Hand-over after the visit to the drive maker

The customer builds servo drives and sells them through dealers to makers of packaging and woodworking machines. He wants his own industrial servo motor to go with them: plain shaft, no brake, position feedback built in. He plans 5,000 a year.

**What it must do**
- 2.7 N m held at standstill without limit, and 11.3 N m in bursts.
- 7,500 rpm top speed, with at least 1 N m lasting there.
- Know its position over 4,096 turns when it is switched on.
- Run from the customer's drives, whose DC bus goes up to 700 V.
- Carry a 1 kg pulley and a belt pull of 300 N anywhere on the shaft end, for 20,000 hours.

**Where it works**
Dust and water jets, IP65, in air up to 40 °C. There is no cooling air or water on these machines.

**What it must fit**
- Mounting face: centring spigot 50 j6, at most 3 mm high, and four M6 screws on a 95 mm circle.
- Shaft end: 14 k6, 30 mm long, no keyway, M5 thread in its end.
- The dealers' stock cables, with M23 plugs 28 mm across: one for power, one for feedback. Fitters want to turn each cable exit by hand to the front, the back or either side.
- The bay in the machines: 95 mm wide, 155 mm high and 275 mm deep behind the mounting face, with both outlets facing back and no plugs in.
- At most 5 kg, as one fitter holds it up while he starts the screws.

**Later and in service**
Dealers repair motors themselves. They must be able to change the feedback unit and the connectors with hand tools, without touching the shaft's bearings. A version with a holding brake will follow in the same outline. Keep room for a brake 55 mm across and 25 mm long.

**Design reasoning**

**What the numbers ask for**

Two cases size the motor. At standstill, 2.7 N m is a question of heat, since only the housing and the mounting plate carry it away. In bursts, 11.3 N m is a question of magnetism and grip. The belt sizes the shaft and front bearing: 300 N may act at the very tip, 44 mm ahead of that bearing's middle.

**A long, slim motor between four screws**

The M6 screws on their 95 mm circle limit the body's girth. I take a stator 72 mm across with a 40 mm bore and a stack 90 mm long. The shear in the air gap is T/(2πr²L): 12 kPa at 2.7 N m and 50 kPa at 11.3 N m, which a closed motor can bear. A 60 mm stack would save 30 mm, but the peak shear becomes 75 kPa and the current for each newton metre rises by half. The 275 mm bay leaves room for the longer stack, so I use it.

A plain round tube of 80 mm would also pass between the screws. Its wall round the 75 mm end bores is only 2.5 mm, which takes no M4 thread. The housing is therefore an 80 mm square with a recess at each corner. The recesses clear the M6 heads, and the metal beside them holds the M4 threads.

**Winding and voltage**

Six poles and 18 slots give one slot per pole and phase, so nine plain coils do. Each phase has 3 × 32 = 96 turns of 0.8 mm wire, which gives about 36 V rms between terminals per 1,000 rpm, or 270 V (382 V crest) at top speed. A 700 V bus has ample reserve.

At 0.40 N m per crest ampere, 7.5 A gives 3.0 N m and 34 A gives 13.6 N m before saturation. The copper loss is 1.5 × 7.5² × 0.9 Ω × 1.4 when hot = 106 W. I estimate that the housing and plate shed 2.1 W/K, so the housing runs about 50 K above the air. I design for 100 °C.

Aramid liners and wedges line the slots, and every end turn is wrapped, so two layers part any two phases. A thermistor in the rear winding head lets the drive cut off.

**Holding the stator in a hot housing**

The sheets are 72.1 mm (+0.09/0) in a 72 H7 bore, 0.07 to 0.19 mm tight. An aluminium housing 80 K warmer than the workshop loses 72 × 11×10⁻⁶ × 80 = 0.06 mm of that. At the low limit little grip remains, so a 3 mm key takes the torque if the housing overheats. At the high limit the cold housing can see up to 0.19/72 × 69,000 = 182 MPa, above the least yield of 6063-T6, 170 MPa, so the fit has to be worked out again.

**A rotor that stays whole and runs smoothly**

Eighteen magnets sit on three sintered cores, under a 0.3 mm glass band. The rotor is 39 mm across, which leaves a 0.5 mm gap. A magnet of 9.4 g pulls outward with 0.0094 × 0.0179 × 785² = 104 N at 7,500 rpm. Six of them put about 11 MPa into the band, which bears several hundred. A steel sleeve would hold as well, but would carry eddy currents.

Each core is turned one third of a slot pitch, 6.7°, from its neighbour to cancel cogging. It is also turned two further poles, so that three identical cores do the job and the pulls of their keyways nearly cancel. Retaining compound carries the torque at under 0.2 MPa; the keys only set the angles. A press fit could burst a core at its keyway. Stainless end rings stop the magnets and take the balancing holes.

**Bearings and shaft**

The front bearing is a 6203, fixed by circlips and picked shims. A 6202 would leave a step of only 0.5 mm for a pulley to sit against on the 14 mm end. With the belt at the tip it carries 300 × 213/169 = 378 N, or about 390 N with the pulley. A typical rating of 9.5 kN gives (9,500/390)³ = 14,500 million turns, or 32,000 h at top speed. The 90 N preload along the shaft, counted in full, still leaves about 26,000 h.

The rear 6201 slides. Over the 169 mm span the housing can outgrow the shaft by 0.15 mm, so a wave washer takes it up: 53 N/mm × 1.7 mm = 90 N.

The shaft is C45. At the root of the 14 mm end it sees 33 MPa in bending and 21 MPa in torsion, 49 MPa together. Even trebled at the sharp corner, that is under C45's fatigue strength of about 250 MPa. Its seat for the seal's lip runs at 6.7 m/s and must be hardened, which isn't in the model yet.

**Two cable exits that turn past each other**

Set side by side, each elbow would strike the other when turned inward. Set in line, the front plug would run into the rear tower. I stagger them, 38 mm along and 29.4 mm across. Each then turns 270°, which covers all four sides, and a stop blocks the quarter where the other tower stands.

They sit on a lid over a well in the rear housing. The winding's leads end there in a keyed six-way socket, and loops in the pigtails leave slack for lifting the lid. The earth lead has its own screw on a bare pad.

**Feedback at the back, held by a spring**

The bought multiturn encoder sits on a 1:10 taper on the shaft. Bolted rigidly to the housing, its own bearings would fight every hundredth of run-out. A flat steel arm with four leaves holds it instead, stiff in rotation and soft in the other directions. A small board behind it makes the encoder's 5 V and stores the motor's data.

**How it is made at 5,000 a year**

- The flange, rear housing, cover and lid are die-cast in A380, with draft and about 0.5 mm of stock or more on machined faces. The rear housing needs two slides.
- The stator housing is extruded 6063, so its recesses and keyway come from the die.
- The sheets, 900,000 a year, pay for a progressive die. The cores, 15,000 a year, pay for a pressing die.
- The shaft and rotor rings are turned, and the spring arm is laser-cut flat.

**Assembly and repair**

The stator is wound, impregnated and dropped into the housing, warmed to 170 °C: 72 × 23×10⁻⁶ × 150 = 0.25 mm of growth against 0.19 mm. The balanced rotor goes into the flange with its bearing, then into the stator under a guiding fixture. The rear housing follows, with the leads laid round its guard tube, then encoder, board, lid and cover.

A dealer takes off the cover to reach the encoder, and moves the board and the spring arm to the new one. An M6 screw in its hub pushes it off the taper, and the bearings stay untouched. The commutation offset must then be stored again. To change a connector, its cap comes off and its flutes are turned over the base screws.

**Check against the brief**

- 2.7 N m lasting: still open. At standstill one phase can carry the full 7.5 A and make 71 W, twice its share. How hot it gets must be calculated against the thermistor's 155 °C, and the heat path is to be tested. The other two phases need thermistors too.
- 11.3 N m peak: not shown yet, as saturation may take at most 17% of the 13.6 N m. That needs a field calculation, then a test. Up to 34 A crest, or 24 A rms, then passes a winding plug rated at 13 A, so the length of the bursts must be tested too.
- 7,500 rpm: met on a 700 V bus. Below about 400 V the motor cannot reach it.
- Insulation for the 700 V bus: to be confirmed and tested. Between two phases the drive's pulses come to at most 700 × √(2/3) = 572 V rms, within the winding plug's 600 V and the power connector's 630 V if these are AC ratings. Each maker must confirm his part for 700 V pulses and the overshoot of a long cable, or it must give way to a higher-rated one, which may take more room in the well. The stock cables' own rating has to be confirmed as well. The rest of the insulation is to be tested.
- 1 N m lasting at top speed: estimated at 1.3 N m, to be tested. Iron and friction take up to 100 W of the 126 W shed at 100 °C; that guess needs a proper loss sum first. The 0.5 mm sheet costs iron loss at 375 Hz; thinner sheet would help but means more pieces.
- Position over 4,096 turns: met by the encoder. I have to ask whether the customer's drives read its signals.
- Pulley, belt and 20,000 h: met for bearing fatigue; the life of grease and shaft seal when hot is to be tested.
- IP65: O-rings at every housing joint and a lip seal on the shaft; to be tested.
- 40 °C air without forced cooling: to be tested with the heat path. The housing then reaches about 90 °C and burns a hand, so the mounting instructions call for a guard that lets air through wherever one can reach it, and a hot-surface sign sits beside the rating plate. The board's JST plugs, usually rated to 85 °C, need a hotter type for the 95 °C round them.
- Mounting face and shaft end: met, with a 2.5 mm spigot. The tolerances of spigot and bearing seat can add up to 0.11 mm of run-out, so each motor is measured.
- Bay: met at 82 mm wide, 138.4 mm high and 245.5 mm deep.
- Mass: met at 4.54 kg.
- Cable exits: met for each alone, but not in every pair. With power facing back, feedback cannot swing to the far side, and with feedback facing front, power cannot swing to the near side. The other 14 of the 16 pairs fit. The screw on a cap's ear needs the towers 28.6 mm apart across the lid to pass a 28 mm plug. At 27.6 mm it would run 1.0 mm into the plug, and two plugs side by side would overlap by 0.4 mm. At 29.4 mm the screw clears by 0.8 mm and the plugs by 1.4 mm; the lid is 55.8 mm wide for this, and the well stays as it is. With both facing back, the power plug clears the other tower by 2.5 mm, so an elbow is swung aside for a spanner. Where one plug would cross the other's path, I ask the customer whether his fitters can do without that pair.
- Repair with hand tools: met for the mechanical work; storing the new offset takes a drive. One lid screw lies under the feedback elbow, which must be turned away.
- Room for a brake: met in space, with about 28 mm of length behind the winding's links, in a bore of at least 64 mm. The leads must then lie outside the brake, and the guard tube must leave the casting, which needs a changed die core. The brake's two leads need a plug of their own, as all six ways of the winding plug are taken.
- 5,000 a year: the tooling suits it; the hours for winding and assembly are still to be planned.

The ratings of the winding plug and power connector hold up the release of the model that follows, which has no higher-rated parts in their place. So do the sums still open for the stator's fit, the heat at standstill and the peak torque, and the parts that the model still lacks: a hardened seat for the seal's lip, two more thermistors and hotter plugs for the board. The customer's answers on the encoder's signals and the crossing plugs are needed as well.

design.py (build123d, millimetres) builds the pieces and their assembly, and ends with product, the parts list, where each made piece names the folder of its shop programs. Its other words: bodies: what moves as one, the first standing still; joins: how the copies of a body hold; joints: a tree, each at 0 in the pose drawn; after: joints that move first; holds_by: the pair that keeps a setting, or hand, or load; flexible: thin and springy; stops: copies that meet at the end of a range; cables: drawn only; order: each copy with the way it comes from, and how far; show: about six seconds of the product at work; stands: false if it is held, hung or bolted down; mounted: what a wall, door or bench holds; in_place: wound, tied or threaded where it sits; carries: the load of its use; yearly: how many are made in a year; spec: the ratings, loads, sizes and flows of such a product; drives: what moves each axis; tools: tool points with their payload; tolerances: datums, sizes and fits that matter, by piece. Part 1 of 3:

FILE: design.py
import math
from functools import cache

from build123d import *

# Pieces on the motor's axis are drawn with z toward the drive end, y up and x toward the far side.

# Stations along the shaft; the mounting face is 0
FLANGE_W, FLANGE_T, FLANGE_R = 82, 7, 8
HOUSING_L, REAR_L = 138, 85.5
AXIS_H = FLANGE_W / 2
SEAM = -FLANGE_T - HOUSING_L
REAR_END = SEAM - REAR_L
STOCK = 0.5  # on the machined faces of die castings
LEAD_IN, ROOT_R = 0.5, 0.8

# Mounting face: spigot 50 j6 and four holes for M6
SPIGOT_D, SPIGOT_H, SPIGOT_BORE = 50, 2.5, 45
BOLT_CIRCLE, BOLT_HOLE, BOLT_CHAMFER = 95, 6.6, 0.5
BOLTS = [(i * BOLT_CIRCLE / math.sqrt(8), j * BOLT_CIRCLE / math.sqrt(8)) for i in (1, -1) for j in (i, -i)]

# Metric threads: pitch, tap drill, clearance hole
PITCH = {2.5: 0.45, 3: 0.5, 4: 0.7, 5: 0.8}
TAP_DRILL = {2.5: 2.05, 3: 2.5, 4: 3.3, 5: 4.2}
CLEAR = {2.5: 2.9, 3: 3.4, 4: 4.5}
POINT = 140  # drill point

# Stator housing
BODY_W, BODY_FLAT, RECESS_R, EDGE_R = 80, 52.6, 6.5, 1.2
TIE_X, TIE_Y = 35.3, 22.2
TIES = [(TIE_X, TIE_Y), (-TIE_X, TIE_Y), (-TIE_X, -TIE_Y), (TIE_X, -TIE_Y)]
TIE_THREAD, TIE_DRILL = 11, 12.5
DOWEL_AT, DOWEL_D, DOWEL_L, DOWEL_OUT, DOWEL_CLEAR = (TIE_Y, TIE_X), 4, 10, 3, 4.3
DOWEL_DRILL_D, DOWEL_DRILL = 3.8, 8
BORE_D, LAND_D, RELIEF_D, RELIEF_W = 72, 71, 72.4, 2
MOUTH_D, MOUTH_L = 75, 6  # the O-rings' seats lie outside the stator's keyway
PILOT_L, PILOT_PLAY, PILOT_BORE = 5, 0.02, 65  # h7 in H7: an end shield sits 0.04 off centre at most, in an air gap of 0.5
CORD, GROOVE_DEPTH, GROOVE_W, GROOVE_AT = 1.5, 1.15, 2, 1.2  # O-rings on the pilots and under the lid

# Stator: 18 slots, nine coils of 32 turns of 0.8 wire, in star: 36 V at 1000 rpm, 0.40 N m/A warm, 1.8 ohm and 4.9 mH between terminals
SHEET_T, SHEETS, STACK_FRONT = 0.5, 180, -40.5
STACK_L = SHEET_T * SHEETS
STACK_REAR = STACK_FRONT - STACK_L
STATOR_D, STATOR_BORE = BORE_D + 0.1, 40  # shrink fit
STATOR_LIMITS = [0, 0.09]  # a new die cuts the low limit, which stays tight in the hot housing
STATOR_KEY_W, STATOR_KEY_L, STATOR_KEY_IN, STATOR_KEY_TURN = 3, 16, 33.8, 70  # DIN 6885 A; takes the torque if the housing overheats
STATOR_KEYWAY, STATOR_KEYWAY_W, STATOR_KEYWAY_R = 37, 3.2, 0.4  # comes from the extrusion die
HEAD_RING_D, HEAD_RING_BORE, HEAD_RING_L, HEAD_RING_DRAFT = 70.7, 68.7, 8.5, 0.6  # ends short of the rear housing's pilot, with room for the longest stack
SLOTS, TOOTH_W, SLOT_MOUTH, SLOT_IN, SLOT_OUT, SLOT_R = 18, 3.6, 2.2, 21, 30.5, 1.2
WELD_NOTCHES, WELD_NOTCH_D = 3, 2
LINER_T, CUFF, WEDGE_T, WEDGE_LAP = 0.25, 2, 0.3, 3  # the wedge is a U whose legs lap the liner
SLOT_PITCH = 360 / SLOTS
BUNDLE_D, BUNDLE_BEND, WRAP_T, WRAP_HOLE = 5.6, 3.2, 0.25, 2.2  # each end turn is wrapped, so that two layers of paper part any two phases
WIRE_D, SLEEVE_D, LINK_H, LINK_BEND = 0.8, 1.6, 15, 2
END_TURN = [(27.3, 0, CUFF), (27.3, 0, 5.4), (30.8, 10, 5.7), (30.8, 28, 5.7), (25.2, 34.5, 10.5), (24.2, 60, 9.5), (24.2, 60, CUFF)]  # radius, angle, height
COIL_START, COIL_END = (30.4, 19, 5.7), (24.1, 47, 10)  # where the wire enters and leaves a coil
COILS, PHASE_TURNS = 3, [260, 300, 340]
THERMISTOR, THERMISTOR_R, THERMISTOR_TURN, THERMISTOR_LIFT = (2.6, 6, 1.9), 31.8, 239, 0.75  # tucked under an end turn, clear of the iron

# Rotor
POLES, CORES, CORE_D, CORE_BORE = 6, 3, 33, 22
CORE_L = STACK_L / CORES
MAGNET_T, MAGNET_W, MAGNET_L = 2.7, 15, CORE_L - 0.2
POLE_RIB_W, POLE_RIB_H, PUNCH_FLAT = 1.5, 0.8, 0.2  # ribs on the cores place each magnet within 0.1
SKEW = SLOT_PITCH / CORES
MAGNET_D = CORE_D + 2 * MAGNET_T
BAND_T, END_RING_L, END_RING_RIM, END_RING_NECK, BAND_RING_L = 0.3, 5, 1, 36.4, 3
ROTOR_D = MAGNET_D + 2 * BAND_T
KEY_W, KEY_L, KEY_SUNK, KEY_HUB = 3, 16, 1.8, 1.4  # DIN 6885 A; small, as it clocks a core that its bond drives
# Each core has a key of its own, two poles and one step of skew on from the last: like cores give the skew, and the keyways' unbalances cancel
CORE_STATIONS = [STACK_REAR + k * CORE_L for k in range(CORES)]
CORE_TURNS = [(k - 1) * (2 * 360 / POLES + SKEW) for k in range(CORES)]
# The finished rotor is balanced in two planes to ISO 21940 G2.5 at 7500 rpm, 1.8 g mm a plane, by drilling the end rings; one hole in each is drawn
BALANCE_D, BALANCE_DEPTH, BALANCE_AT, BALANCE_TURN = 3, 2.5, 15.5, 270

# Bearings and shaft seal: bore, outside, width, inner ring's outside
FRONT_BEARING, FRONT_BEARING_AT = (17, 40, 12, 24.4), -20  # 6203, fixed
REAR_BEARING, REAR_BEARING_AT = (12, 32, 10, 18.4), -188  # 6201, sliding
SEAL_D, SEAL_W, SEAL_AT, LIP_D = 30, 5, -1, 27  # seal and boss lie behind the shaft's shoulder, on which a hub abuts
SHIM_T, BORE_SHIM, SHAFT_SHIM = 0.3, (28, 39.9), (17.1, 24)  # DIN 988, picked from 0.1 to 0.6 so that each ring has under 0.05 of end play
BORE_CLIP_T, BORE_CLIP_SLOT, BORE_CLIP_D = 1.75, 1.85, 42.5  # DIN 472
SHAFT_CLIP_T, SHAFT_CLIP_SLOT, SHAFT_CLIP_D = 1, 1.1, 16.2  # DIN 471
WAVE_D, WAVE_BORE, WAVE_T, WAVE_H, WAVE_GAP = 31.6, 24.8, 0.4, 2, 1.5  # a split ring of flat wire, 3.7 high when free, 90 N as fitted
FRONT_STOP = FRONT_BEARING_AT + FRONT_BEARING[2]
BORE_CLIP_AT, SHAFT_CLIP_AT = FRONT_BEARING_AT - SHIM_T - BORE_CLIP_T, FRONT_STOP + SHIM_T + SHAFT_CLIP_T  # the flanks that bear

# Front flange, inside
HUB_D, HUB_END, SEAL_HUB_D = 48, -24.5, 34.6
FRONT_POCKET, BACK_POCKET, RIBS, RIB_T = -4.5, -3, 6, 3
COUNTERBORE_D, COUNTERBORE_H = 8, 4.4

# Shaft: end 14 k6 x 30 with an M5 centre hole; 1:10 taper for the encoder
END_D, END_L, END_THREAD, END_DRILL = 14, 30, 12.5, 17
SHOULDER_D, COLLAR_D, COLLAR_L, BRAKE_SEAT_D = 21, 26, 4, 16
TAPER_D, TAPER_AT, TAPER_L, TAPER_THREAD, TAPER_DRILL = 10, -195, 13, 10, 13
K6_OVER, CENTRE_OVER = 0.01, 1.5  # the end and both journals are k6
CORE_PLAY = 0.02  # cores and end rings are bonded, as a press fit would burst a core at its keyway
SHAFT_REAR = TAPER_AT - TAPER_L
COLLAR_AT = STACK_FRONT + END_RING_L
CORE_SEAT_END = STACK_REAR - END_RING_L - 2

# Rear housing, from the seam
LUG_T, ROUND_D, SIDE_PAD_H, PAD_BLEND, SIDE_BLEND, REAR_DRAFT = 7.5, 74.6, 34.6, 12, 4.2, 0.5
DECK_H, DECK_MID = 43.6, -44
WALL_AT, WALL_T, BOSS_D, BOSS_END, WALL_HOLE = REAR_BEARING_AT + REAR_BEARING[2] - SEAM, 3, 40, -47.5, 22
SEAT_FLOOR = REAR_BEARING_AT - WAVE_H - SEAM
BRAKE_ROOM_D, HEAD_ROOM_D, COVER_BORE = 66, 69.2, 68
GUARD_D, GUARD_BORE, GUARD_END, GUARD_DRAFT = 42, 35.6, -2, 0.7  # a tube round the shaft keeps the leads off it
WELL_L, WELL_W, WELL_R, SILL_H = 74, 43, 9.5, 31
SPINE_W, SPINE_H, SPINE_END, SOCKET_SCREW_AT = 9, 38, -45, -41
EARTH_AT, EARTH_PAD_D, EARTH_H = -30, 8.4, 38.5  # the earth lug's pad is faced and left bare
LID_RING = (WELL_L + 4, WELL_W + 4, WELL_R + 2)  # the middle of the O-ring's groove in the deck
ARM_PAD_W, ARM_PAD_IN, ARM_SCREW_X, ARM_THREAD, ARM_DRILL = 8, 25.5, 29.3, 8.6, 9.7
PAD_CORE_D, PAD_CORE_L = 5.4, 6.5
CORED_AT, CORED_X, CORED_L, CORED_W, CORED_FLOOR = -43.5, 18.5, 70, 9.6, 36.5  # pockets in the underside
CORE_PIN_AT, CORE_PIN_D, CORE_PIN_L = (22, 30.5), 3, 8  # cores out the boss of the cover's top screw, outside the seal
LEAD_PIN_D, LEAD_PIN_L = 3.2, 4.3  # cores out the two corners under the deck, and leads the dowel's drill in one of them
M3_THREAD, M3_DRILL, THROUGH_THREAD, THROUGH_DRILL = 7, 8, 8.4, 9.3

# Rear cover, from its seat
PLATE_T, CUP_D, CUP_H, CUP_R, COVER_BOSS_D, COVER_H = 4, 66, 11.3, 2.5, 19.4, 12.5
FIELD_IN, FIELD_OUT, FIELD_ARC, FIELD_DEPTH, DIMPLE_D = 20.5, 29, 230, 0.4, 4
COVER_RIBS, COVER_RIB_T = [(0, 39), (21, 40.5), (90, 39), (121, 40.5)], 2.6  # angle, and radius of the foot
COVER_SCREWS = [(18.5, 35), (-36, 13.3), (-18.5, -35), (36, -13.3)]
THROUGH_SCREW = COVER_SCREWS[2]  # its hole runs out into a pocket of the underside, outside the seal
COVER_WALL, COVER_PLAY = 2.5, 0.08
PRY_X, PRY_W, PRY_DEPTH, PRY_IN = 8, 6, 1.5, 36  # two notches underneath, to lever the cover off its O-ring

# Lid, from the middle of its seat
LID_L, LID_W, LID_R, RIM_T, LID_H, LEDGE, CROWN_W, SCALLOP = 83, 55.8, 3.5, 4, 10.4, 3, 48, 5.4
LID_SCREWS = [(i * 37.7, j * 23) for i in (1, -1) for j in (i, -i)]
LID_WALL, LID_HOLE, LID_BOSS_D, LID_BOSS_END, LID_THREAD, LID_DRILL = 2.4, 14, 5.6, 1.5, 5.8, 7.2
LID_PLAY = 0.2  # of its tongues in the well; its milled seat lies bare on the deck, which earths it and sets the O-ring's squeeze
LID_X, LID_Z = SEAM + DECK_MID, AXIS_H + DECK_H

# Rotatable angled M23 x 1 receptacles, from the lid's top
TOWER_X, TOWER_Y = 19, 14.7  # two 28 mm plugs lie side by side, and each clears the screw on the other cap's ear
TOWERS = [(-TOWER_X, -TOWER_Y), (TOWER_X, TOWER_Y)]  # feedback, power
BASE_W, BASE_T, BASE_PITCH = 25.6, 3, 19.8
BASE_SCREWS = [(i * BASE_PITCH / 2, j * BASE_PITCH / 2) for i in (1, -1) for j in (i, -i)]
TOWER_D, TOWER_H, FOOT_D, FOOT_H, CAP_T = 25.8, 43.4, 22.6, 5.6, 1.5
NECK_D, NECK_H, NECK_L, DENT_AT, DENT_R, DENT_DEPTH = 23.4, 29, 20, 12.5, 3, 0.5
FLUTE_D, FLUTE_H = 5.3, 14  # over the base's screws; the two at the back run up under the cap
CAP_WALL, CAP_FOOT, CAP_SCREW_X, CAP_BOSS_AT, CAP_EAR_T, CAP_FLUTE_X, CAP_FLUTE_R = 1, 17.7, 14.3, 9.5, 2.5, 15.6, 4
RING_D, RING_L, RING_LUG = 24.8, 1.5, (3, 2)
M23, FEEDBACK_L, POWER_L, SHELL_BORE = 23, 37.5, 39, 20.4
SWIVEL_D, SWIVEL_H, STOP_D, STOP_H, STOP_ARC, FRICTION_AT, SNAP_AT, SNAP_WIRE = 18, 13, 20.6, 2.2, 30, 7.5, 10.8, 1.2
INSERT_BACK, INSERT_FACE, PIN_TIP, SLEEVE_BORE, TOWER_BORE, CAP_THREAD = 17, 10, 3, 12.4, 16.8, 7
CAP_GLAND_D, CAP_SPIGOT_L, CAP_SPIGOT_BORE = 19, 3.5, 14  # the cap's spigot squeezes an O-ring in the tower's mouth
CAP_SEAT = TOWER_H - CAP_T
SWIVEL_RANGE = 270

# The six-way plug between the winding and the power receptacle, from the middle of the socket's back
WAY_PITCH, WINDING_SOCKET, WINDING_PLUG_IN, WINDING_PLUG_OUT, SOCKET_EAR_T = 4.2, (24, 13.8, 11.6), 10, 8, 2
WINDING_SOCKET_X, WINDING_SOCKET_Y, WINDING_SOCKET_H = -166, -11.8, 37

# Encoder, torque arm and feedback board
ENCODER_AT, ENCODER_D, ENCODER_L, ENCODER_HUB_D, ENCODER_SEAT = -198, 48, 20, 14, 4
BACK_OFF_THREAD = 6  # in the hub's floor; a screw in it pushes the hub off its taper
ARM_T, ARM_LEAF_W, ARM_X, ARM_Y, ARM_RING_D, ARM_HOLE_D, ARM_SPOKE_W, ARM_EYE_D, ARM_R = 0.5, 1.2, 24.4, 20, 31, 16, 6, 6.8, 0.6
ARM_LIFT = 1  # the arm stands on two bosses, so that it gives both ways along the shaft
ARM_PAD_AT = ENCODER_AT + ARM_LIFT + ARM_T - SEAM
ARM_HOLES, ARM_FEET = [(0, ARM_Y), (0, -ARM_Y)], [(ARM_SCREW_X, 0), (-ARM_SCREW_X, 0)]
POST_H, BOARD_T, BOARD_D, BOARD_HOLE_D, BOARD_SCREW_D = 3, 1.6, 48, 10, 2.7
BOARD_SCREWS = [(20, 0), (-20, 3)]  # off centre, so that the board goes on one way
BOARD_RESTS = [(0, 19), (0, -19)]  # posts under the sockets
BOARD_AT = ENCODER_AT - ENCODER_L - POST_H
SOCKET_AT, SOCKET_DEPTH, SOCKET_H, PLUG_OUT, PLUG_GRIP = 20.5, 4.05, 4.25, 2.5, 0.03  # JST GH, side entry
PLATE, PLATE_R, PLATE_AT = (60, 32, 0.2), 2, -55  # rating plate on the far side
SIGN_W, SIGN_R, SIGN_AT = 25, 1.5, -105  # hot-surface sign beside it

BOTTOM = (Align.CENTER, Align.CENTER, Align.MIN)
TOP = (Align.CENTER, Align.CENTER, Align.MAX)


def tan(degrees):
    return math.tan(math.radians(degrees))


def polar(radius, degrees):
    return radius * math.cos(math.radians(degrees)), radius * math.sin(math.radians(degrees))


def half_section(points, plane=Plane.XZ):
    """A closed outline through (radius, z) or (radius, z, corner radius)."""
    with BuildSketch(plane) as outline:
        with BuildLine():
            Polyline(*[p[:2] for p in points], close=True)
        make_face()
        for p in points:
            if len(p) > 2:
                fillet(outline.vertices().sort_by_distance(p[:2])[0], p[2])
    return outline.sketch


@cache
def blind_hole(d, depth, thread=0, thread_depth=0):
    """What a drill, and a tap after it, take out below z = 0."""
    mouth = [(thread / 2, 0), (thread / 2, -thread_depth), (d / 2, -thread_depth)] if thread else [(d / 2, 0)]
    with BuildPart() as hole:
        revolve(half_section([(0, 0), *mouth, (d / 2, -depth), (0, -depth - d / 2 / tan(POINT / 2))]), Axis.Z)
    return hole.part


def tapped_hole(d, thread_depth, drill_depth):
    return blind_hole(TAP_DRILL[d], drill_depth, d, thread_depth)


def pilot_line(bore, root, way, play=PILOT_PLAY):
    """A pilot for that bore with its lead-in, from its tip to its root."""
    r = (bore - play) / 2
    return [(r - LEAD_IN, root + way * PILOT_L), (r, root + way * (PILOT_L - LEAD_IN)), (r, root)]


def cast_spigot(d, root, height):
    """A spigot as cast, from its tip to under its root."""
    r, way = d / 2 + STOCK, math.copysign(1, height)
    return [(r - 0.02 * abs(height), root + height), (r + 0.02 * abs(height), root, ROOT_R), (r + 1.2, root), (r + 1.2, root - way * STOCK)]


def ring_groove(bore, root, way):
    floor, a, b = bore / 2 - GROOVE_DEPTH, root + way * GROOVE_AT, root + way * (GROOVE_AT + GROOVE_W)
    return half_section([(floor, a), (bore / 2, a), (bore / 2, b), (floor, b)])


def body_outline():
    """The stator housing's section: a square with a recess at each corner that clears the mounting bolts."""
    with BuildSketch() as outline:
        Rectangle(BODY_W, BODY_FLAT)
        Rectangle(BODY_FLAT, BODY_W)
        fillet([v for v in outline.vertices() if abs(abs(v.X) - abs(v.Y)) < 0.01], RECESS_R)
        fillet([v for v in outline.vertices() if max(abs(v.X), abs(v.Y)) > BODY_W / 2 - 0.01], EDGE_R)
    return outline.sketch


def padded_outline(top, inset=0):
    """The rear housing's section: a round with a pad on each side."""
    half, r = BODY_W / 2 - inset, ROUND_D / 2 - inset
    with BuildSketch() as outline:
        Circle(r)
        Rectangle(2 * half, SIDE_PAD_H - 2 * inset)
        with Locations((0, (top - half) / 2)):
            Rectangle(BODY_FLAT - 2 * inset, top + half)
        corners = [(v, math.hypot(v.X, v.Y) > r + 1, abs(v.Y) > SIDE_PAD_H / 2 + 1) for v in outline.vertices()]
        for corner, outer, high in corners:
            radius = EDGE_R + 0.8 - inset if outer else (PAD_BLEND if high else SIDE_BLEND) + inset
            fillet(outline.vertices().sort_by_distance(corner)[0], radius)
    return outline.sketch


def deck(height):
    """A level plane in the rear housing, under the middle of the lid."""
    return Plane(origin=(0, height, DECK_MID), x_dir=(0, 0, 1), z_dir=(0, 1, 0))


def sector_pockets(inner, outer, mouth, floor):
    """Pockets in a ring, with radial ribs between them."""
    with BuildPart() as pockets:
        with BuildSketch(Plane.XY.offset(mouth)) as plan:
            Circle(outer)
            Circle(inner, mode=Mode.SUBTRACT)
            with PolarLocations((inner + outer) / 2, RIBS, 180 / RIBS):
                Rectangle(outer, RIB_T, mode=Mode.SUBTRACT)
            fillet(plan.vertices(), 1.5)
        extrude(amount=floor - mouth, taper=3)
        fillet(pockets.edges().filter_by_position(Axis.Z, floor - 0.01, floor + 0.01), 0.8)
    return pockets.part


# ---------------------------------------------------------------- housings
FLANGE_FRONT_LINE = [(SPIGOT_D / 2 - LEAD_IN, SPIGOT_H), (SPIGOT_D / 2, SPIGOT_H - LEAD_IN), (SPIGOT_D / 2, 0)]
SEAL_SEAT_LINE = [(SEAL_D / 2 + 0.35, SEAL_AT), (SEAL_D / 2, SEAL_AT - 1), (SEAL_D / 2, SEAL_AT - SEAL_W), (LIP_D / 2, SEAL_AT - SEAL_W)]
FRONT_SEAT_LINE = [(FRONT_BEARING[1] / 2 + LEAD_IN, HUB_END), (FRONT_BEARING[1] / 2, HUB_END + LEAD_IN), (FRONT_BEARING[1] / 2, FRONT_STOP), (LIP_D / 2, FRONT_STOP)]


@cache
def flange_casting():
    back, tip = -FLANGE_T - STOCK, -FLANGE_T - PILOT_L - STOCK
    with BuildPart() as casting:
        with BuildSketch(Plane.XY.offset(STOCK)):
            RectangleRounded(FLANGE_W, FLANGE_W, FLANGE_R)
        extrude(amount=back - STOCK, taper=1.5)
        revolve(half_section([(0, SPIGOT_H + STOCK), *cast_spigot(SPIGOT_D, STOCK, SPIGOT_H), *cast_spigot(MOUTH_D, back, -PILOT_L)[::-1],
                              (PILOT_BORE / 2 + 0.2, tip), (PILOT_BORE / 2, tip + 2, 1), (HUB_D / 2, tip + 2, 1), (HUB_D / 2 - 0.35, HUB_END, 1), (0, HUB_END)]), Axis.Z)
        # Cored bores, and the recess inside the spigot
        seat, seal = FRONT_BEARING[1] / 2 - STOCK, SEAL_D / 2 - STOCK
        revolve(half_section([(0, HUB_END), (seat, HUB_END), (seat - 0.4, FRONT_STOP - STOCK, 1), (LIP_D / 2 - STOCK, FRONT_STOP - STOCK), (LIP_D / 2 - STOCK, SEAL_AT - SEAL_W + STOCK), (seal - 0.3, SEAL_AT - SEAL_W + STOCK),
                              (seal, SEAL_AT), (SPIGOT_BORE / 2, SEAL_AT, 0.8), (SPIGOT_BORE / 2 + 0.2, SPIGOT_H + STOCK), (0, SPIGOT_H + STOCK)]), Axis.Z, mode=Mode.SUBTRACT)
        # Ribbed pockets round the seal's boss and round the bearing's
        add(sector_pockets(SEAL_HUB_D / 2, SPIGOT_BORE / 2 - 0.8, SEAL_AT, FRONT_POCKET), mode=Mode.SUBTRACT)
        add(sector_pockets(HUB_D / 2 + 1.1, PILOT_BORE / 2 - 1.1, tip + 2, BACK_POCKET), mode=Mode.SUBTRACT)
    return casting.part


def make_front_flange():
    with BuildPart() as flange:
        add(flange_casting())
        revolve(half_section([(SPIGOT_BORE / 2, SPIGOT_H), *FLANGE_FRONT_LINE, (FLANGE_W, 0), (FLANGE_W, 5), (SPIGOT_BORE / 2, 5)]), Axis.Z, mode=Mode.SUBTRACT)
        tip = -FLANGE_T - PILOT_L
        revolve(half_section([(PILOT_BORE / 2, tip), *pilot_line(MOUTH_D, -FLANGE_T, -1), (FLANGE_W, -FLANGE_T), (FLANGE_W, tip - 2), (PILOT_BORE / 2, tip - 2)]), Axis.Z, mode=Mode.SUBTRACT)
        revolve(ring_groove(MOUTH_D, -FLANGE_T, -1), Axis.Z, mode=Mode.SUBTRACT)
        revolve(half_section([(0, SEAL_AT), *SEAL_SEAT_LINE, *FRONT_SEAT_LINE[::-1], (0, HUB_END)]), Axis.Z, mode=Mode.SUBTRACT)
        with Locations((0, 0, BORE_CLIP_AT)):
            Cylinder(BORE_CLIP_D / 2, BORE_CLIP_SLOT, align=BOTTOM, mode=Mode.SUBTRACT)
        with Locations(*[Location((*at, -FLANGE_T), (180, 0, 0)) for at in BOLTS]):
            CounterSinkHole(BOLT_HOLE / 2, BOLT_HOLE / 2 + BOLT_CHAMFER, counter_sink_angle=90)
        with Locations(*TIES):
            CounterBoreHole(CLEAR[4] / 2, COUNTERBORE_D / 2, COUNTERBORE_H)
        with Locations(Location((*DOWEL_AT, -FLANGE_T), (180, 0, 0))):
            add(blind_hole(DOWEL_CLEAR, DOWEL_OUT + 1), mode=Mode.SUBTRACT)
    return flange.part


# The stator stops on the land; each mouth takes a pilot and its O-ring
HOUSING_BORE_LINE = [(MOUTH_D / 2 + 0.35, 0), (MOUTH_D / 2, 1), (MOUTH_D / 2, MOUTH_L), (BORE_D / 2, MOUTH_L + 4), (BORE_D / 2, STACK_FRONT - SEAM), (LAND_D / 2, STACK_FRONT - SEAM),
                     (LAND_D / 2, HOUSING_L - MOUTH_L), (MOUTH_D / 2, HOUSING_L - MOUTH_L), (MOUTH_D / 2, HOUSING_L - 1), (MOUTH_D / 2 + 0.35, HOUSING_L)]


def stator_keyway():
    half = STATOR_KEYWAY_W / 2
    return half_section([(0, -half), (STATOR_KEYWAY, -half, STATOR_KEYWAY_R), (STATOR_KEYWAY, half, STATOR_KEYWAY_R), (0, half)], Plane.XY.rotated((0, 0, STATOR_KEY_TURN)))


def make_stator_housing():
    with BuildPart() as housing:
        with BuildSketch():
            add(body_outline())
            add(stator_keyway(), mode=Mode.SUBTRACT)
        extrude(amount=HOUSING_L)
        revolve(half_section([(0, 0), *HOUSING_BORE_LINE, (0, HOUSING_L)]), Axis.Z, mode=Mode.SUBTRACT)
        with Locations((0, 0, STACK_FRONT - SEAM)):
            Cylinder(RELIEF_D / 2, RELIEF_W, align=TOP, mode=Mode.SUBTRACT)
        for end, flip in ((0, 180), (HOUSING_L, 0)):
            with Locations(*[Location((*at, end), (flip, 0, 0)) for at in TIES]):
                add(tapped_hole(4, TIE_THREAD, TIE_DRILL), mode=Mode.SUBTRACT)
            with Locations(Location((*DOWEL_AT, end), (flip, 0, 0))):
                add(blind_hole(DOWEL_DRILL_D, DOWEL_DRILL, DOWEL_D, DOWEL_L - DOWEL_OUT), mode=Mode.SUBTRACT)
    return housing.part


REAR_SEAT_LINE = [(REAR_BEARING[1] / 2 + LEAD_IN, WALL_AT), (REAR_BEARING[1] / 2, WALL_AT - LEAD_IN), (REAR_BEARING[1] / 2, SEAT_FLOOR), (WALL_HOLE / 2, SEAT_FLOOR)]
COVER_SEAT_LINE = [(COVER_BORE / 2 + 0.35, -REAR_L), (COVER_BORE / 2, 1 - REAR_L), (COVER_BORE / 2, ARM_PAD_AT), (ARM_PAD_IN - 2, ARM_PAD_AT)]
CAST_DECK_H = DECK_H + STOCK + 0.6


@cache
def brake_room():
    """The core from the front: room for the winding's head and its leads, the guard tube, and the bearing's seat."""
    seat, outer, inner = REAR_BEARING[1] / 2 - STOCK, GUARD_D / 2, GUARD_BORE / 2
    guard = [(outer, WALL_AT, 1), (outer - GUARD_DRAFT, GUARD_END, ROOT_R), (inner + GUARD_DRAFT, GUARD_END, ROOT_R), (inner, WALL_AT, ROOT_R)]
    with BuildPart() as room:
        revolve(half_section([(0, PILOT_L + STOCK), (HEAD_ROOM_D / 2, PILOT_L + STOCK), (BRAKE_ROOM_D / 2, 0), (BRAKE_ROOM_D / 2 - 0.8, WALL_AT, 1), *guard, (seat, WALL_AT), (seat - 0.55, SEAT_FLOOR + STOCK, 1),
                              (WALL_HOLE / 2, SEAT_FLOOR + STOCK), (WALL_HOLE / 2 - 0.2, BOSS_END), (0, BOSS_END)]), Axis.Z)
        with Locations(*[(*at, WALL_AT + 2) for at in ARM_FEET]):  # cores out the root of each pad for the torque arm
            Cone(PAD_CORE_D / 2 - 0.5, PAD_CORE_D / 2, PAD_CORE_L + 2, align=TOP)
    return room.part


@cache
def corner_pockets():
    """The slide from below, which cores out the two lower corners."""
    with BuildPart() as pockets:
        with BuildSketch(deck(-BODY_W / 2)):
            with Locations((CORED_AT - DECK_MID, CORED_X), (CORED_AT - DECK_MID, -CORED_X)):
                RectangleRounded(CORED_L, CORED_W, 2.5)
        extrude(amount=16, taper=3)
        Cylinder(CORED_FLOOR, 2 * REAR_L, mode=Mode.SUBTRACT)
        fillet([e for e in pockets.edges() if e.bounding_box().min.Y > 1 - BODY_W / 2], ROOT_R)
    return pockets.part


@cache
def encoder_room():
    """The core from the rear, less the bearing's boss, its ribs and the pads for the torque arm."""
    floor, mouth = WALL_AT - WALL_T, COVER_BORE / 2 - STOCK
    with BuildPart() as room:
        revolve(half_section([(0, -REAR_L - STOCK), (mouth, -REAR_L - STOCK), (mouth - 1.1, floor, 1), (BOSS_D / 2 + 0.5, floor, 1.5), (BOSS_D / 2, BOSS_END, 1), (0, BOSS_END)]), Axis.Z)
        with BuildSketch(Plane.XY.offset(floor)):
            with PolarLocations(27, RIBS):
                Rectangle(16, RIB_T + 0.5)
        extrude(amount=-6, taper=3, mode=Mode.SUBTRACT)
        with BuildSketch(Plane.XY.offset(floor)):
            with PolarLocations(ARM_PAD_IN + 7.5, 2):
                RectangleRounded(16, ARM_PAD_W + 1, 3.6)
        extrude(amount=ARM_PAD_AT - STOCK - floor, taper=1.7, mode=Mode.SUBTRACT)
        fillet(room.edges().filter_by(GeomType.LINE).filter_by_position(Axis.Z, floor - 0.01, floor + 0.01), ROOT_R)
        with Locations(*[(*at, ARM_PAD_AT - STOCK) for at in ARM_FEET]):  # cored leads for the pads' threads
            Cone(CORE_PIN_D / 2 + 0.1, CORE_PIN_D / 2 - 0.25, CORE_PIN_L, align=BOTTOM)
    return room.part


@cache
def terminal_well():
    """The slide from above: the well under the lid, open to the winding and to the encoder on both sides of a spine."""
    with BuildPart() as well:
        with BuildSketch(deck(CAST_DECK_H)):
            RectangleRounded(WELL_L, WELL_W, WELL_R)
        extrude(amount=SPINE_H - CAST_DECK_H, taper=2)
        with BuildSketch(deck(SPINE_H)) as windows:
            RectangleRounded(WELL_L - 1, WELL_W - 1, WELL_R - 0.5)
            with Locations((SPINE_END - DECK_MID, 0)):
                RectangleRounded(WELL_L, SPINE_W, 3, align=(Align.MIN, Align.CENTER), mode=Mode.SUBTRACT)
            fillet(windows.vertices().sort_by_distance((WELL_L / 2, 0))[:2], 2.5)
            with Locations((-WELL_L / 2, WELL_W / 2)):  # leaves a boss for the cover's top screw
                RectangleRounded(13, 14, 3, mode=Mode.SUBTRACT)
        extrude(amount=-16, taper=2)
        # The bearing's wall stays as a sill
        with BuildSketch(deck(SILL_H)):
            with Locations((WALL_AT - WALL_T / 2 - DECK_MID, 0)):
                Rectangle(WALL_T + 1, WELL_W)
        extrude(amount=-10, taper=-2, mode=Mode.SUBTRACT)
        with Locations(deck(SPINE_H)):
            with Locations((EARTH_AT - DECK_MID, 0)):
                Cone(EARTH_PAD_D / 2, EARTH_PAD_D / 2 - 0.2, EARTH_H + STOCK - SPINE_H, align=BOTTOM, mode=Mode.SUBTRACT)
    return well.part


@cache
def rear_casting():
    nose = DECK_MID + LID_L / 2
    with BuildPart() as casting:
        extrude(Pos(0, 0, -LUG_T) * padded_outline(CAST_DECK_H), LUG_T - REAR_L - STOCK, taper=REAR_DRAFT)
        extrude(Pos(0, 0, -LUG_T) * body_outline(), LUG_T + STOCK, taper=1)
        with BuildSketch(Plane.XY.offset(-LUG_T)):
            with Locations((0, CAST_DECK_H - 6)):
                RectangleRounded(BODY_FLAT, 12, EDGE_R + 0.8)
        extrude(amount=nose + LUG_T, taper=1)
        with BuildSketch(deck(BODY_W / 2)):  # the deck's corners follow the lid's
            Rectangle(LID_L + 4, BODY_FLAT + 2)
            RectangleRounded(LID_L + 2 * STOCK, BODY_FLAT + 0.4, LID_R + 0.5, mode=Mode.SUBTRACT)
        extrude(amount=6, mode=Mode.SUBTRACT)
        revolve(half_section([(0, PILOT_L + STOCK), *cast_spigot(MOUTH_D, STOCK, PILOT_L), (0, 0)]), Axis.Z)
        with Locations((*CORE_PIN_AT, -REAR_L - STOCK)):
            Cone(CORE_PIN_D / 2 + 0.2, CORE_PIN_D / 2 - 0.2, CORE_PIN_L, align=BOTTOM, mode=Mode.SUBTRACT)
        with Locations((*DOWEL_AT, STOCK), (-DOWEL_AT[0], DOWEL_AT[1], STOCK)):
            Cone(LEAD_PIN_D / 2, LEAD_PIN_D / 2 + 0.3, LEAD_PIN_L, align=TOP, mode=Mode.SUBTRACT)
        for room in (brake_room(), encoder_room(), terminal_well(), corner_pockets()):
            add(room, mode=Mode.SUBTRACT)
    return casting.part


def make_rear_housing():
    with BuildPart() as housing:
        add(rear_casting())
        revolve(half_section([(30, PILOT_L), *pilot_line(MOUTH_D, 0, 1), (BODY_W, 0), (BODY_W, PILOT_L + 2), (30, PILOT_L + 2)]), Axis.Z, mode=Mode.SUBTRACT)
        revolve(ring_groove(MOUTH_D, 0, 1), Axis.Z, mode=Mode.SUBTRACT)
        revolve(half_section([(0, WALL_AT), *REAR_SEAT_LINE, (0, SEAT_FLOOR)]), Axis.Z, mode=Mode.SUBTRACT)
        revolve(half_section([(0, -REAR_L - 2), (BODY_W, -REAR_L - 2), (BODY_W, -REAR_L), *COVER_SEAT_LINE, (0, COVER_SEAT_LINE[-1][1])]), Axis.Z, mode=Mode.SUBTRACT)
        with Locations(deck(DECK_H)):
            Box(LID_L + 4, BODY_W, 4, align=BOTTOM, mode=Mode.SUBTRACT)
            with Locations(*LID_SCREWS):
                add(tapped_hole(3, M3_THREAD, M3_DRILL), mode=Mode.SUBTRACT)
        with BuildSketch(deck(DECK_H)):
            length, width, radius = LID_RING
            RectangleRounded(length + GROOVE_W, width + GROOVE_W, radius + GROOVE_W / 2)
            RectangleRounded(length - GROOVE_W, width - GROOVE_W, radius - GROOVE_W / 2, mode=Mode.SUBTRACT)
        extrude(amount=-GROOVE_DEPTH, mode=Mode.SUBTRACT)
        # On the spine: the earth lug's pad and thread, and the thread for the winding's socket
        with Locations(deck(EARTH_H)):
            with Locations((EARTH_AT - DECK_MID, 0)):
                Cylinder(EARTH_PAD_D / 2, 1, align=BOTTOM, mode=Mode.SUBTRACT)
                Cylinder(4 / 2, 9, align=TOP, mode=Mode.SUBTRACT)
            with Locations((SOCKET_SCREW_AT - DECK_MID, 0)):
                Cylinder(3 / 2, 9, align=TOP, mode=Mode.SUBTRACT)
        with Locations(*TIES):
            Cylinder(CLEAR[4] / 2, LUG_T + 0.1, align=TOP, mode=Mode.SUBTRACT)
        with Locations(DOWEL_AT):
            add(blind_hole(DOWEL_CLEAR, DOWEL_OUT + 1), mode=Mode.SUBTRACT)
        for at in COVER_SCREWS:
            with Locations(Location((*at, -REAR_L), (180, 0, 0))):
                add(tapped_hole(3, THROUGH_THREAD, THROUGH_DRILL) if at == THROUGH_SCREW else tapped_hole(3, M3_THREAD, M3_DRILL), mode=Mode.SUBTRACT)
        # Threads for the torque arm's screws
        with Locations(*[Location((*at, ARM_PAD_AT), (180, 0, 0)) for at in ARM_FEET]):
            add(tapped_hole(4, ARM_THREAD, ARM_DRILL), mode=Mode.SUBTRACT)
    return housing.part


COVER_INSET = (REAR_L - LUG_T) * tan(REAR_DRAFT)


@cache
def cover_casting():
    inner = CUP_D / 2 - COVER_WALL
    with BuildPart() as casting:
        extrude(Pos(0, 0, STOCK) * padded_outline(BODY_W / 2 - COVER_INSET, COVER_INSET), -PLATE_T - STOCK, taper=2)
        revolve(half_section([(0, PILOT_L + STOCK), *cast_spigot(COVER_BORE, STOCK, PILOT_L), (CUP_D / 2 + 1.5, -PLATE_T), (CUP_D / 2 + 0.2, -PLATE_T, ROOT_R), (CUP_D / 2, -CUP_H, CUP_R),
                              (COVER_BOSS_D / 2 + 0.2, -CUP_H), (COVER_BOSS_D / 2, -COVER_H, 0.5), (DIMPLE_D / 2, -COVER_H), (0, 1 - COVER_H)]), Axis.Z)
        for angle, out in COVER_RIBS:
            for turn in (angle, angle + 180):
                with BuildSketch(Plane.XY.rotated((0, 0, turn)).offset(-PLATE_T)):
                    with Locations(((CUP_D / 2 - 2 + out) / 2, 0)):
                        Rectangle(out - CUP_D / 2 + 2, COVER_RIB_T + 0.4)
                with BuildSketch(Plane.XY.rotated((0, 0, turn)).offset(0.6 - CUP_H)):
                    with Locations((CUP_D / 2 - 1.5, 0)):
                        Rectangle(2, COVER_RIB_T - 0.2)
                loft()
        # The sunk field for the maker's name
        field = [(FIELD_IN, -CUP_H), (FIELD_IN + 0.1, FIELD_DEPTH - CUP_H), (FIELD_OUT - 0.1, FIELD_DEPTH - CUP_H), (FIELD_OUT, -CUP_H)]
        revolve(half_section(field, Plane.XZ.rotated((0, 0, 90 - FIELD_ARC / 2))), Axis.Z, FIELD_ARC, mode=Mode.SUBTRACT)
        revolve(half_section([(0, PILOT_L + STOCK), (inner + 0.3, PILOT_L + STOCK), (inner - 0.3, COVER_WALL - CUP_H, 1.5), (0, COVER_WALL - CUP_H)]), Axis.Z, mode=Mode.SUBTRACT)
    return casting.part


def make_rear_cover():
    with BuildPart() as cover:
        add(cover_casting())
        revolve(half_section([(28, PILOT_L), *pilot_line(COVER_BORE, 0, 1, COVER_PLAY), (BODY_W, 0), (BODY_W, PILOT_L + 2), (28, PILOT_L + 2)]), Axis.Z, mode=Mode.SUBTRACT)
        revolve(ring_groove(COVER_BORE, 0, 1), Axis.Z, mode=Mode.SUBTRACT)
        with Locations(*COVER_SCREWS):
            Hole(CLEAR[3] / 2)
        with BuildSketch():
            with Locations((PRY_X, -PRY_IN), (-PRY_X, -PRY_IN)):
                SlotOverall(2 * PRY_W, PRY_W, rotation=-90, align=(Align.MIN, Align.CENTER))
        extrude(amount=-PRY_DEPTH, mode=Mode.SUBTRACT)
    return cover.part


def crown_outline(inset, pads):
    """The lid's raised middle, scalloped round the screws."""
    x, y = LID_SCREWS[0]
    with BuildSketch() as outline:
        Rectangle(LID_L - 2 * (LEDGE + inset), CROWN_W - 2 * inset)
        if pads:
            with Locations(*[(1.03 * u, v) for u, v in TOWERS]):
                Rectangle(BASE_W + 2, LID_W - 2 * TOWER_Y)
        with GridLocations(2 * (x + 5), 2 * (y + 5), 2, 2):
            RectangleRounded(2 * (SCALLOP + inset + 5), 2 * (SCALLOP + inset + 5), 3.5 + inset, mode=Mode.SUBTRACT)
    return outline.sketch


LID_TAPS = [(x + u, y + v) for x, y in TOWERS for u, v in BASE_SCREWS]


@cache
def lid_casting():
    ceiling, r, seat = LID_H - LID_WALL, LID_BOSS_D / 2, Plane.XY.offset(-STOCK)
    with BuildPart() as boss:
        revolve(half_section([(0, LID_BOSS_END), (r - 0.3, LID_BOSS_END), (r, ceiling, ROOT_R), (r + 1, ceiling), (r + 1, LID_H), (0, LID_H)]), Axis.Z)
    with BuildPart() as hollow:
        extrude(seat * crown_outline(LID_WALL, False), ceiling + STOCK, taper=3)
        fillet(hollow.faces().sort_by(Axis.Z)[-1].edges(), ROOT_R)
        with Locations(*LID_TAPS):
            add(boss.part, mode=Mode.SUBTRACT)
    with BuildPart() as casting:
        with BuildSketch(seat):
            RectangleRounded(LID_L, LID_W, LID_R)
        extrude(amount=RIM_T + STOCK, taper=2)
        extrude(seat * crown_outline(0, True), LID_H + STOCK, taper=2)
        fillet(casting.faces().sort_by(Axis.Z)[-1].edges(), 0.4)
        add(hollow.part, mode=Mode.SUBTRACT)
        # Four tongues find the well
        for reach, turn in ((WELL_L / 2, 0), (WELL_L / 2, 180), (WELL_W / 2, 90), (WELL_W / 2, 270)):
            with BuildSketch(Plane.XY.rotated((0, 0, turn)).offset(LID_H - 1)):
                with Locations((reach - 1.3, 0)):
                    Rectangle(3.6, 7)
            extrude(amount=1 - LID_H - STOCK, taper=2)
            with BuildSketch(seat.rotated((0, 0, turn))):
                with Locations((reach - LID_PLAY - 1.1, 0)):
                    Rectangle(2.2, 6)
            extrude(amount=-2.1, taper=10)
        with Locations(*[(*at, LID_H) for at in TOWERS]):
            Cone(LID_HOLE / 2 + 0.2, LID_HOLE / 2, LID_H + 2 * STOCK, align=TOP, mode=Mode.SUBTRACT)  # down to the seat, as it cuts into the side wall
    return casting.part


LID_SPIGOT = (WELL_L - 2 * LID_PLAY, WELL_W - 2 * LID_PLAY, WELL_R - LID_PLAY)


def make_lid():
    with BuildPart() as lid:
        add(lid_casting())
        with BuildSketch():
            Rectangle(LID_L + 2, LID_W + 2)
            RectangleRounded(*LID_SPIGOT, mode=Mode.SUBTRACT)
        extrude(amount=-2 * STOCK, mode=Mode.SUBTRACT)
        with Locations(*LID_SCREWS):
            Hole(CLEAR[3] / 2)
        with Locations(*[(*at, LID_H) for at in LID_TAPS]):
            add(tapped_hole(2.5, LID_THREAD, LID_DRILL), mode=Mode.SUBTRACT)
    return lid.part


def make_lid_ring():
    with BuildSketch() as groove:
        RectangleRounded(*LID_RING)
    with BuildPart() as ring:
        path = groove.wire()
        with BuildSketch(Plane(path @ 0, z_dir=path % 0)):
            Circle(CORD / 2)
        sweep(path=path)
    return ring.part


def make_rating_plate():
    with BuildPart() as plate:
        with BuildSketch():
            RectangleRounded(PLATE[0], PLATE[1], PLATE_R)
        extrude(amount=PLATE[2])
    return plate.part


def make_warning_sign():
    """A triangle that stands on its base once it is on the far side."""
    high = SIGN_W / 2 * tan(60)
    with BuildPart() as sign:
        with BuildSketch():
            add(half_section([(0, -2 * high / 3, SIGN_R), (SIGN_W / 2, high / 3, SIGN_R), (-SIGN_W / 2, high / 3, SIGN_R)], Plane.XY))
        extrude(amount=PLATE[2])
    return sign.part


# ---------------------------------------------------------------- stator
def slot_half_width(radius, inset=0):
    return radius * tan(SLOT_PITCH / 2) - (TOOTH_W / 2 + inset) / math.cos(math.radians(SLOT_PITCH / 2))


def slot_corners(start, inset=0):
    """A slot between two parallel teeth, along +x."""
    out = SLOT_OUT - inset
    return [(start, -slot_half_width(start, inset)), (out, -slot_half_width(out, inset), SLOT_R - inset), (out, slot_half_width(out, inset), SLOT_R - inset), (start, slot_half_width(start, inset))]


def slot_outline(start, inset=0):
    return half_section(slot_corners(start, inset), Plane.XY)


def make_lamination():
    with BuildPart() as sheet:
        with BuildSketch():
            Circle(STATOR_D / 2)
            Circle(STATOR_BORE / 2, mode=Mode.SUBTRACT)
            with PolarLocations(0, SLOTS):
                add(slot_outline(SLOT_IN), mode=Mode.SUBTRACT)
            with PolarLocations(STATOR_BORE / 2, SLOTS):
                Rectangle(4, SLOT_MOUTH, mode=Mode.SUBTRACT)
            with PolarLocations(STATOR_D / 2, WELD_NOTCHES, SLOT_PITCH / 2):
                Circle(WELD_NOTCH_D / 2, mode=Mode.SUBTRACT)
            with PolarLocations(STATOR_KEY_IN, 1, STATOR_KEY_TURN):
                Rectangle(STATOR_KEY_W, STATOR_KEY_W, align=(Align.MIN, Align.CENTER), mode=Mode.SUBTRACT)
        extrude(amount=SHEET_T)
    return sheet.part


def make_slot_liner():
    with BuildPart() as liner:
        with BuildSketch(Plane.XY.offset(-CUFF)):
            add(slot_outline(SLOT_IN))
            add(slot_outline(SLOT_IN, LINER_T), mode=Mode.SUBTRACT)
        extrude(amount=STACK_L + 2 * CUFF)
    return liner.part


def wedge_outline():
    """A U that closes the slot's mouth, with its legs inside the liner."""
    tip, inset = SLOT_IN + WEDGE_LAP, LINER_T + WEDGE_T
    side = [(r, slot_half_width(r, by)) for r, by in ((SLOT_IN, LINER_T), (tip, LINER_T), (tip, inset), (SLOT_IN + WEDGE_T, inset))]
    return half_section(side + [(r, -w) for r, w in side[::-1]], Plane.XY)


def make_slot_wedge():
    with BuildPart() as wedge:
        with BuildSketch(Plane.XY.offset(-CUFF)):
            add(wedge_outline())
        extrude(amount=STACK_L + 2 * CUFF)
    return wedge.part


def wound(corners, bend, d, bore=0):
    """A round or a tube through (radius, angle, z), which starts along the shaft."""
    points = [(*polar(r, a), z) for r, a, z in corners]
    with BuildPart() as length:
        with BuildLine() as path:
            FilletPolyline(*points, radius=bend)
        with BuildSketch(Plane(origin=points[0])):
            Circle(d / 2)
            if bore:
                Circle(bore / 2, mode=Mode.SUBTRACT)
        sweep(path=path.line)
    return length.part


def end_turn(front):
    return [(r, a, STACK_L + h if front else -h) for r, a, h in END_TURN]


def link_corners(lift=0):
    """From the end of one coil to the start of the next, in a spiral behind the rear head."""
    (r0, a0, h0), (r1, a1, h1) = COIL_END, COIL_START
    a1 += 360 / COILS
    return [(r0, a0, -h0 - lift), *[(r0 + (r1 - r0) * k / 4, a0 + (a1 - a0) * k / 4, -LINK_H) for k in range(5)], (r1, a1, -h1 - lift)]


def make_phase_winding():
    """Three coils, each over three slot pitches, and the two links that put them in series."""
    with BuildSketch() as copper:
        add(slot_outline(SLOT_IN, LINER_T))
        add(wedge_outline(), mode=Mode.SUBTRACT)
    with BuildPart() as coil:
        with BuildSketch(Plane.XY.offset(-CUFF)):
            with PolarLocations(0, 2, 0, 6 * SLOT_PITCH):
                add(copper.sketch)
        extrude(amount=STACK_L + 2 * CUFF)
        for front in (False, True):
            add(wound(end_turn(front), BUNDLE_BEND, BUNDLE_D))
    with BuildPart() as phase:
        with PolarLocations(0, COILS):
            add(coil.part)
        with PolarLocations(0, COILS - 1, 0, 360 - 360 / COILS):
            add(wound(link_corners(), LINK_BEND, WIRE_D))
    return phase.part


def make_head_wrap(front):
    """The phase insulation round one end turn; the coil's two ends come out through the rear one."""
    with BuildPart() as wrap:
        add(wound(end_turn(front), BUNDLE_BEND, BUNDLE_D + 2 * WRAP_T, BUNDLE_D))
        if not front:
            with Locations(*[(*polar(r, a), -h) for r, a, h in (COIL_START, COIL_END)]):
                Cylinder(WRAP_HOLE / 2, BUNDLE_D, align=TOP, mode=Mode.SUBTRACT)
    return wrap.part


def make_link_sleeve():
    return wound(link_corners(BUNDLE_D / 2 + 0.05), LINK_BEND, SLEEVE_D, WIRE_D)


def make_head_ring():
    """Insulates a winding head from the housing; the rear one also stops the stack from creeping back."""
    inner, outer, lean = HEAD_RING_BORE / 2, HEAD_RING_D / 2, HEAD_RING_L * tan(HEAD_RING_DRAFT)
    with BuildPart() as ring:
        revolve(half_section([(inner, 0), (outer, 0), (outer - lean, HEAD_RING_L), (inner - lean, HEAD_RING_L)]), Axis.Z)
    return ring.part


def make_thermistor():
    with BuildPart() as bead:
        with BuildSketch():
            SlotOverall(THERMISTOR[1], THERMISTOR[0], rotation=90)
        extrude(amount=-THERMISTOR[2])
    return bead.part

# ---------------------------------------------------------------- rotor
def shaft_lines(stock=0):
    """The shaft's outline from each end to the collar, as (radius, z), with stock on the seats that are ground."""
    end, front, seat, rear = (END_D + K6_OVER) / 2, (FRONT_BEARING[0] + K6_OVER) / 2, (CORE_BORE - CORE_PLAY) / 2, (REAR_BEARING[0] + K6_OVER) / 2
    collar, stop = COLLAR_AT + COLLAR_L, REAR_BEARING_AT + REAR_BEARING[2]
    drive = [(end - 1, END_L), (end + stock, END_L - 1 - stock), (end + stock, 0), (front - 0.4, 0), (front + stock, -1.5 - 3 * stock), (front + stock, FRONT_BEARING_AT), (SHOULDER_D / 2, FRONT_BEARING_AT), (SHOULDER_D / 2, collar),
             (COLLAR_D / 2 - LEAD_IN, collar), (COLLAR_D / 2, collar - LEAD_IN), (COLLAR_D / 2, COLLAR_AT)]
    tip = (TAPER_D - TAPER_L / 10) / 2
    back = [(tip - 0.3, SHAFT_REAR), (tip + 0.015 + stock, SHAFT_REAR + 0.3 + stock), (TAPER_D / 2 + stock, TAPER_AT), (TAPER_D / 2 + stock, REAR_BEARING_AT - 1), (rear - 0.35, REAR_BEARING_AT - 1),
            (rear + stock, REAR_BEARING_AT + 3 * stock), (rear + stock, stop), (BRAKE_SEAT_D / 2, stop), (BRAKE_SEAT_D / 2, CORE_SEAT_END), (seat - 0.5, CORE_SEAT_END),
            (seat + stock, CORE_SEAT_END + 1.5 + 3 * stock), (seat + stock, COLLAR_AT), (COLLAR_D / 2, COLLAR_AT)]
    return drive, back


UNDERCUT_W, UNDERCUT_DEPTH = 1.5, 0.4  # run-outs for the grinding wheel
DRIVE_GROOVES = [(SHAFT_CLIP_D, SHAFT_CLIP_AT - SHAFT_CLIP_SLOT, SHAFT_CLIP_AT), (FRONT_BEARING[0] - UNDERCUT_DEPTH, FRONT_BEARING_AT, FRONT_BEARING_AT + UNDERCUT_W)]
BACK_GROOVES = [(REAR_BEARING[0] - UNDERCUT_DEPTH, SEAM + WALL_AT - UNDERCUT_W, SEAM + WALL_AT), (CORE_BORE - UNDERCUT_DEPTH, COLLAR_AT - UNDERCUT_W, COLLAR_AT)]


def make_shaft():
    drive, back = shaft_lines()
    with BuildPart() as shaft:
        revolve(half_section([(0, END_L), *drive, *back[-2::-1], (0, SHAFT_REAR)]), Axis.Z)
        for d, a, b in DRIVE_GROOVES + BACK_GROOVES:
            revolve(half_section([(d / 2, a), (d, a), (d, b), (d / 2, b)]), Axis.Z, mode=Mode.SUBTRACT)
        # A tapped centre hole in each end
        for place, d, thread, drill in ((Pos(0, 0, END_L), 5, END_THREAD, END_DRILL), (Location((0, 0, SHAFT_REAR), (180, 0, 0)), 4, TAPER_THREAD, TAPER_DRILL)):
            with Locations(place):
                add(tapped_hole(d, thread, drill), mode=Mode.SUBTRACT)
                Cone(0, (d + CENTRE_OVER) / 2, (d + CENTRE_OVER) / 2 / tan(30), align=TOP, mode=Mode.SUBTRACT)
        for z, turn in zip(CORE_STATIONS, CORE_TURNS):
            with BuildSketch(Plane.YZ.rotated((0, 0, turn)).offset(CORE_BORE / 2 - KEY_SUNK)):
                with Locations((0, z + CORE_L / 2)):
                    SlotOverall(KEY_L, KEY_W, rotation=90)
            extrude(amount=KEY_W, mode=Mode.SUBTRACT)
    return shaft.part


def core_outline():
    with BuildSketch() as outline:
        Circle(CORE_D / 2)
        with PolarLocations(CORE_D / 2, POLES, 180 / POLES):
            RectangleRounded(2 * POLE_RIB_H, POLE_RIB_W, 0.3)
    return outline.sketch


def core_hole(bore):
    with BuildSketch() as hole:
        Circle(bore / 2)
        RectangleRounded(CORE_BORE / 2 + KEY_HUB, KEY_W, 0.16, align=(Align.MIN, Align.CENTER))
    return hole.sketch


def make_rotor_core(bore=CORE_BORE):
    r = CORE_BORE / 2
    with BuildPart() as core:
        with BuildSketch():
            add(core_outline())
            add(core_hole(bore), mode=Mode.SUBTRACT)
        extrude(amount=CORE_L)
        for end, way in ((0, 1), (CORE_L, -1)):  # each lead-in ends in a flat, which spares the punch a feather edge
            revolve(half_section([(0, end), (r + PUNCH_FLAT + LEAD_IN, end), (r + PUNCH_FLAT, end + way * LEAD_IN), (0, end + way * LEAD_IN)]), Axis.Z, mode=Mode.SUBTRACT)
    return core.part


def make_magnet():
    with BuildPart() as magnet:
        with BuildSketch():
            Circle(MAGNET_D / 2)
            Circle(CORE_D / 2, mode=Mode.SUBTRACT)
            Rectangle(MAGNET_D, MAGNET_W, align=(Align.MIN, Align.CENTER), mode=Mode.INTERSECT)
        extrude(amount=MAGNET_L / 2, both=True)
    return magnet.part


END_RING_LINE = [(END_RING_NECK / 2 - 0.3, END_RING_L), (END_RING_NECK / 2, END_RING_L - 0.3), (END_RING_NECK / 2, END_RING_L - BAND_RING_L), (MAGNET_D / 2, END_RING_RIM), (MAGNET_D / 2, 0)]


def make_end_ring():
    """Stops the magnets; its outer face takes the balancing holes."""
    r = CORE_BORE / 2
    with BuildPart() as ring:
        revolve(half_section([*END_RING_LINE, (r + LEAD_IN, 0), (r, LEAD_IN), (r, END_RING_L - LEAD_IN), (r + LEAD_IN, END_RING_L)]), Axis.Z)
        with Locations((BALANCE_AT, 0, END_RING_L)):
            add(blind_hole(BALANCE_D, BALANCE_DEPTH), mode=Mode.SUBTRACT)
    return ring.part


def make_rotor_band():
    edge = [(END_RING_NECK / 2, END_RING_L - 0.5), *END_RING_LINE[2:4]]
    inside = [(r, STACK_L + z) for r, z in edge] + [(r, -z) for r, z in edge[::-1]]
    with BuildPart() as band:
        revolve(half_section(inside + [(r + BAND_T, z) for r, z in inside[::-1]]), Axis.Z)
    return band.part


BAND_RING_BORE = END_RING_NECK + 2 * BAND_T + 0.1  # room for the epoxy


def make_band_ring():
    r = BAND_RING_BORE / 2
    with BuildPart() as ring:
        revolve(half_section([(r + 0.3, 0), (ROTOR_D / 2, 0), (ROTOR_D / 2, BAND_RING_L), (r, BAND_RING_L), (r, 0.3)]), Axis.Z)
    return ring.part


def make_key(width, length):
    with BuildPart() as key:
        with BuildSketch():
            SlotOverall(length, width)
        extrude(amount=width)
        chamfer(key.edges().group_by(Axis.Z)[0] + key.edges().group_by(Axis.Z)[-1], width / 20)
    return key.part


# ---------------------------------------------------------------- bearings, seals and fasteners
def make_inner_ring(bearing):
    bore, _, width, land = bearing
    with BuildPart() as ring:
        Cylinder(land / 2, width, align=BOTTOM)
        Hole(bore / 2)
        chamfer([e for e in ring.edges().filter_by(GeomType.CIRCLE) if e.radius < bore / 2 + 0.1], 0.6)
        with Locations((0, 0, width / 2)):
            Torus(land / 2 + 1.6, 2.25, mode=Mode.SUBTRACT)  # the raceway
    return ring.part


def make_outer_ring(bearing):
    _, outside, width, land = bearing
    r, seal, rim = outside / 2, land / 2 + 0.1, outside / 2 - 3
    with BuildPart() as ring:
        revolve(half_section([(seal, 0.3), (rim, 0.3), (rim, 0), (r, 0, 0.6), (r, width, 0.6), (rim, width), (rim, width - 0.3), (seal, width - 0.3)]), Axis.Z)
        with Locations((0, 0, width / 2)):
            Torus(land / 2 + 1.6, 2.23)  # the balls' track
    return ring.part


def make_shaft_seal():
    r, w = FRONT_BEARING[0] / 2, SEAL_W
    case = [(0.93, 0), (1, 0.1), (1, 0.9), (0.93, 1), (0.76, 1), (0.72, 0.95), (0.72, 0.28)]
    lip = [(0.3, 0.28), (0.25, 0.42), (0.3, 0.56), (0.4, 0.62), (0.4, 0.72), (0.3, 0.76), (0.36, 0.88), (0.23, 0.95), (0, 0.72), (0.205, 0.28), (0.22, 0)]
    with BuildPart() as seal:
        revolve(half_section([(r + a * (SEAL_D / 2 - r), b * w) for a, b in case] + [(r + a * w, b * w) for a, b in lip]), Axis.Z)
    return seal.part
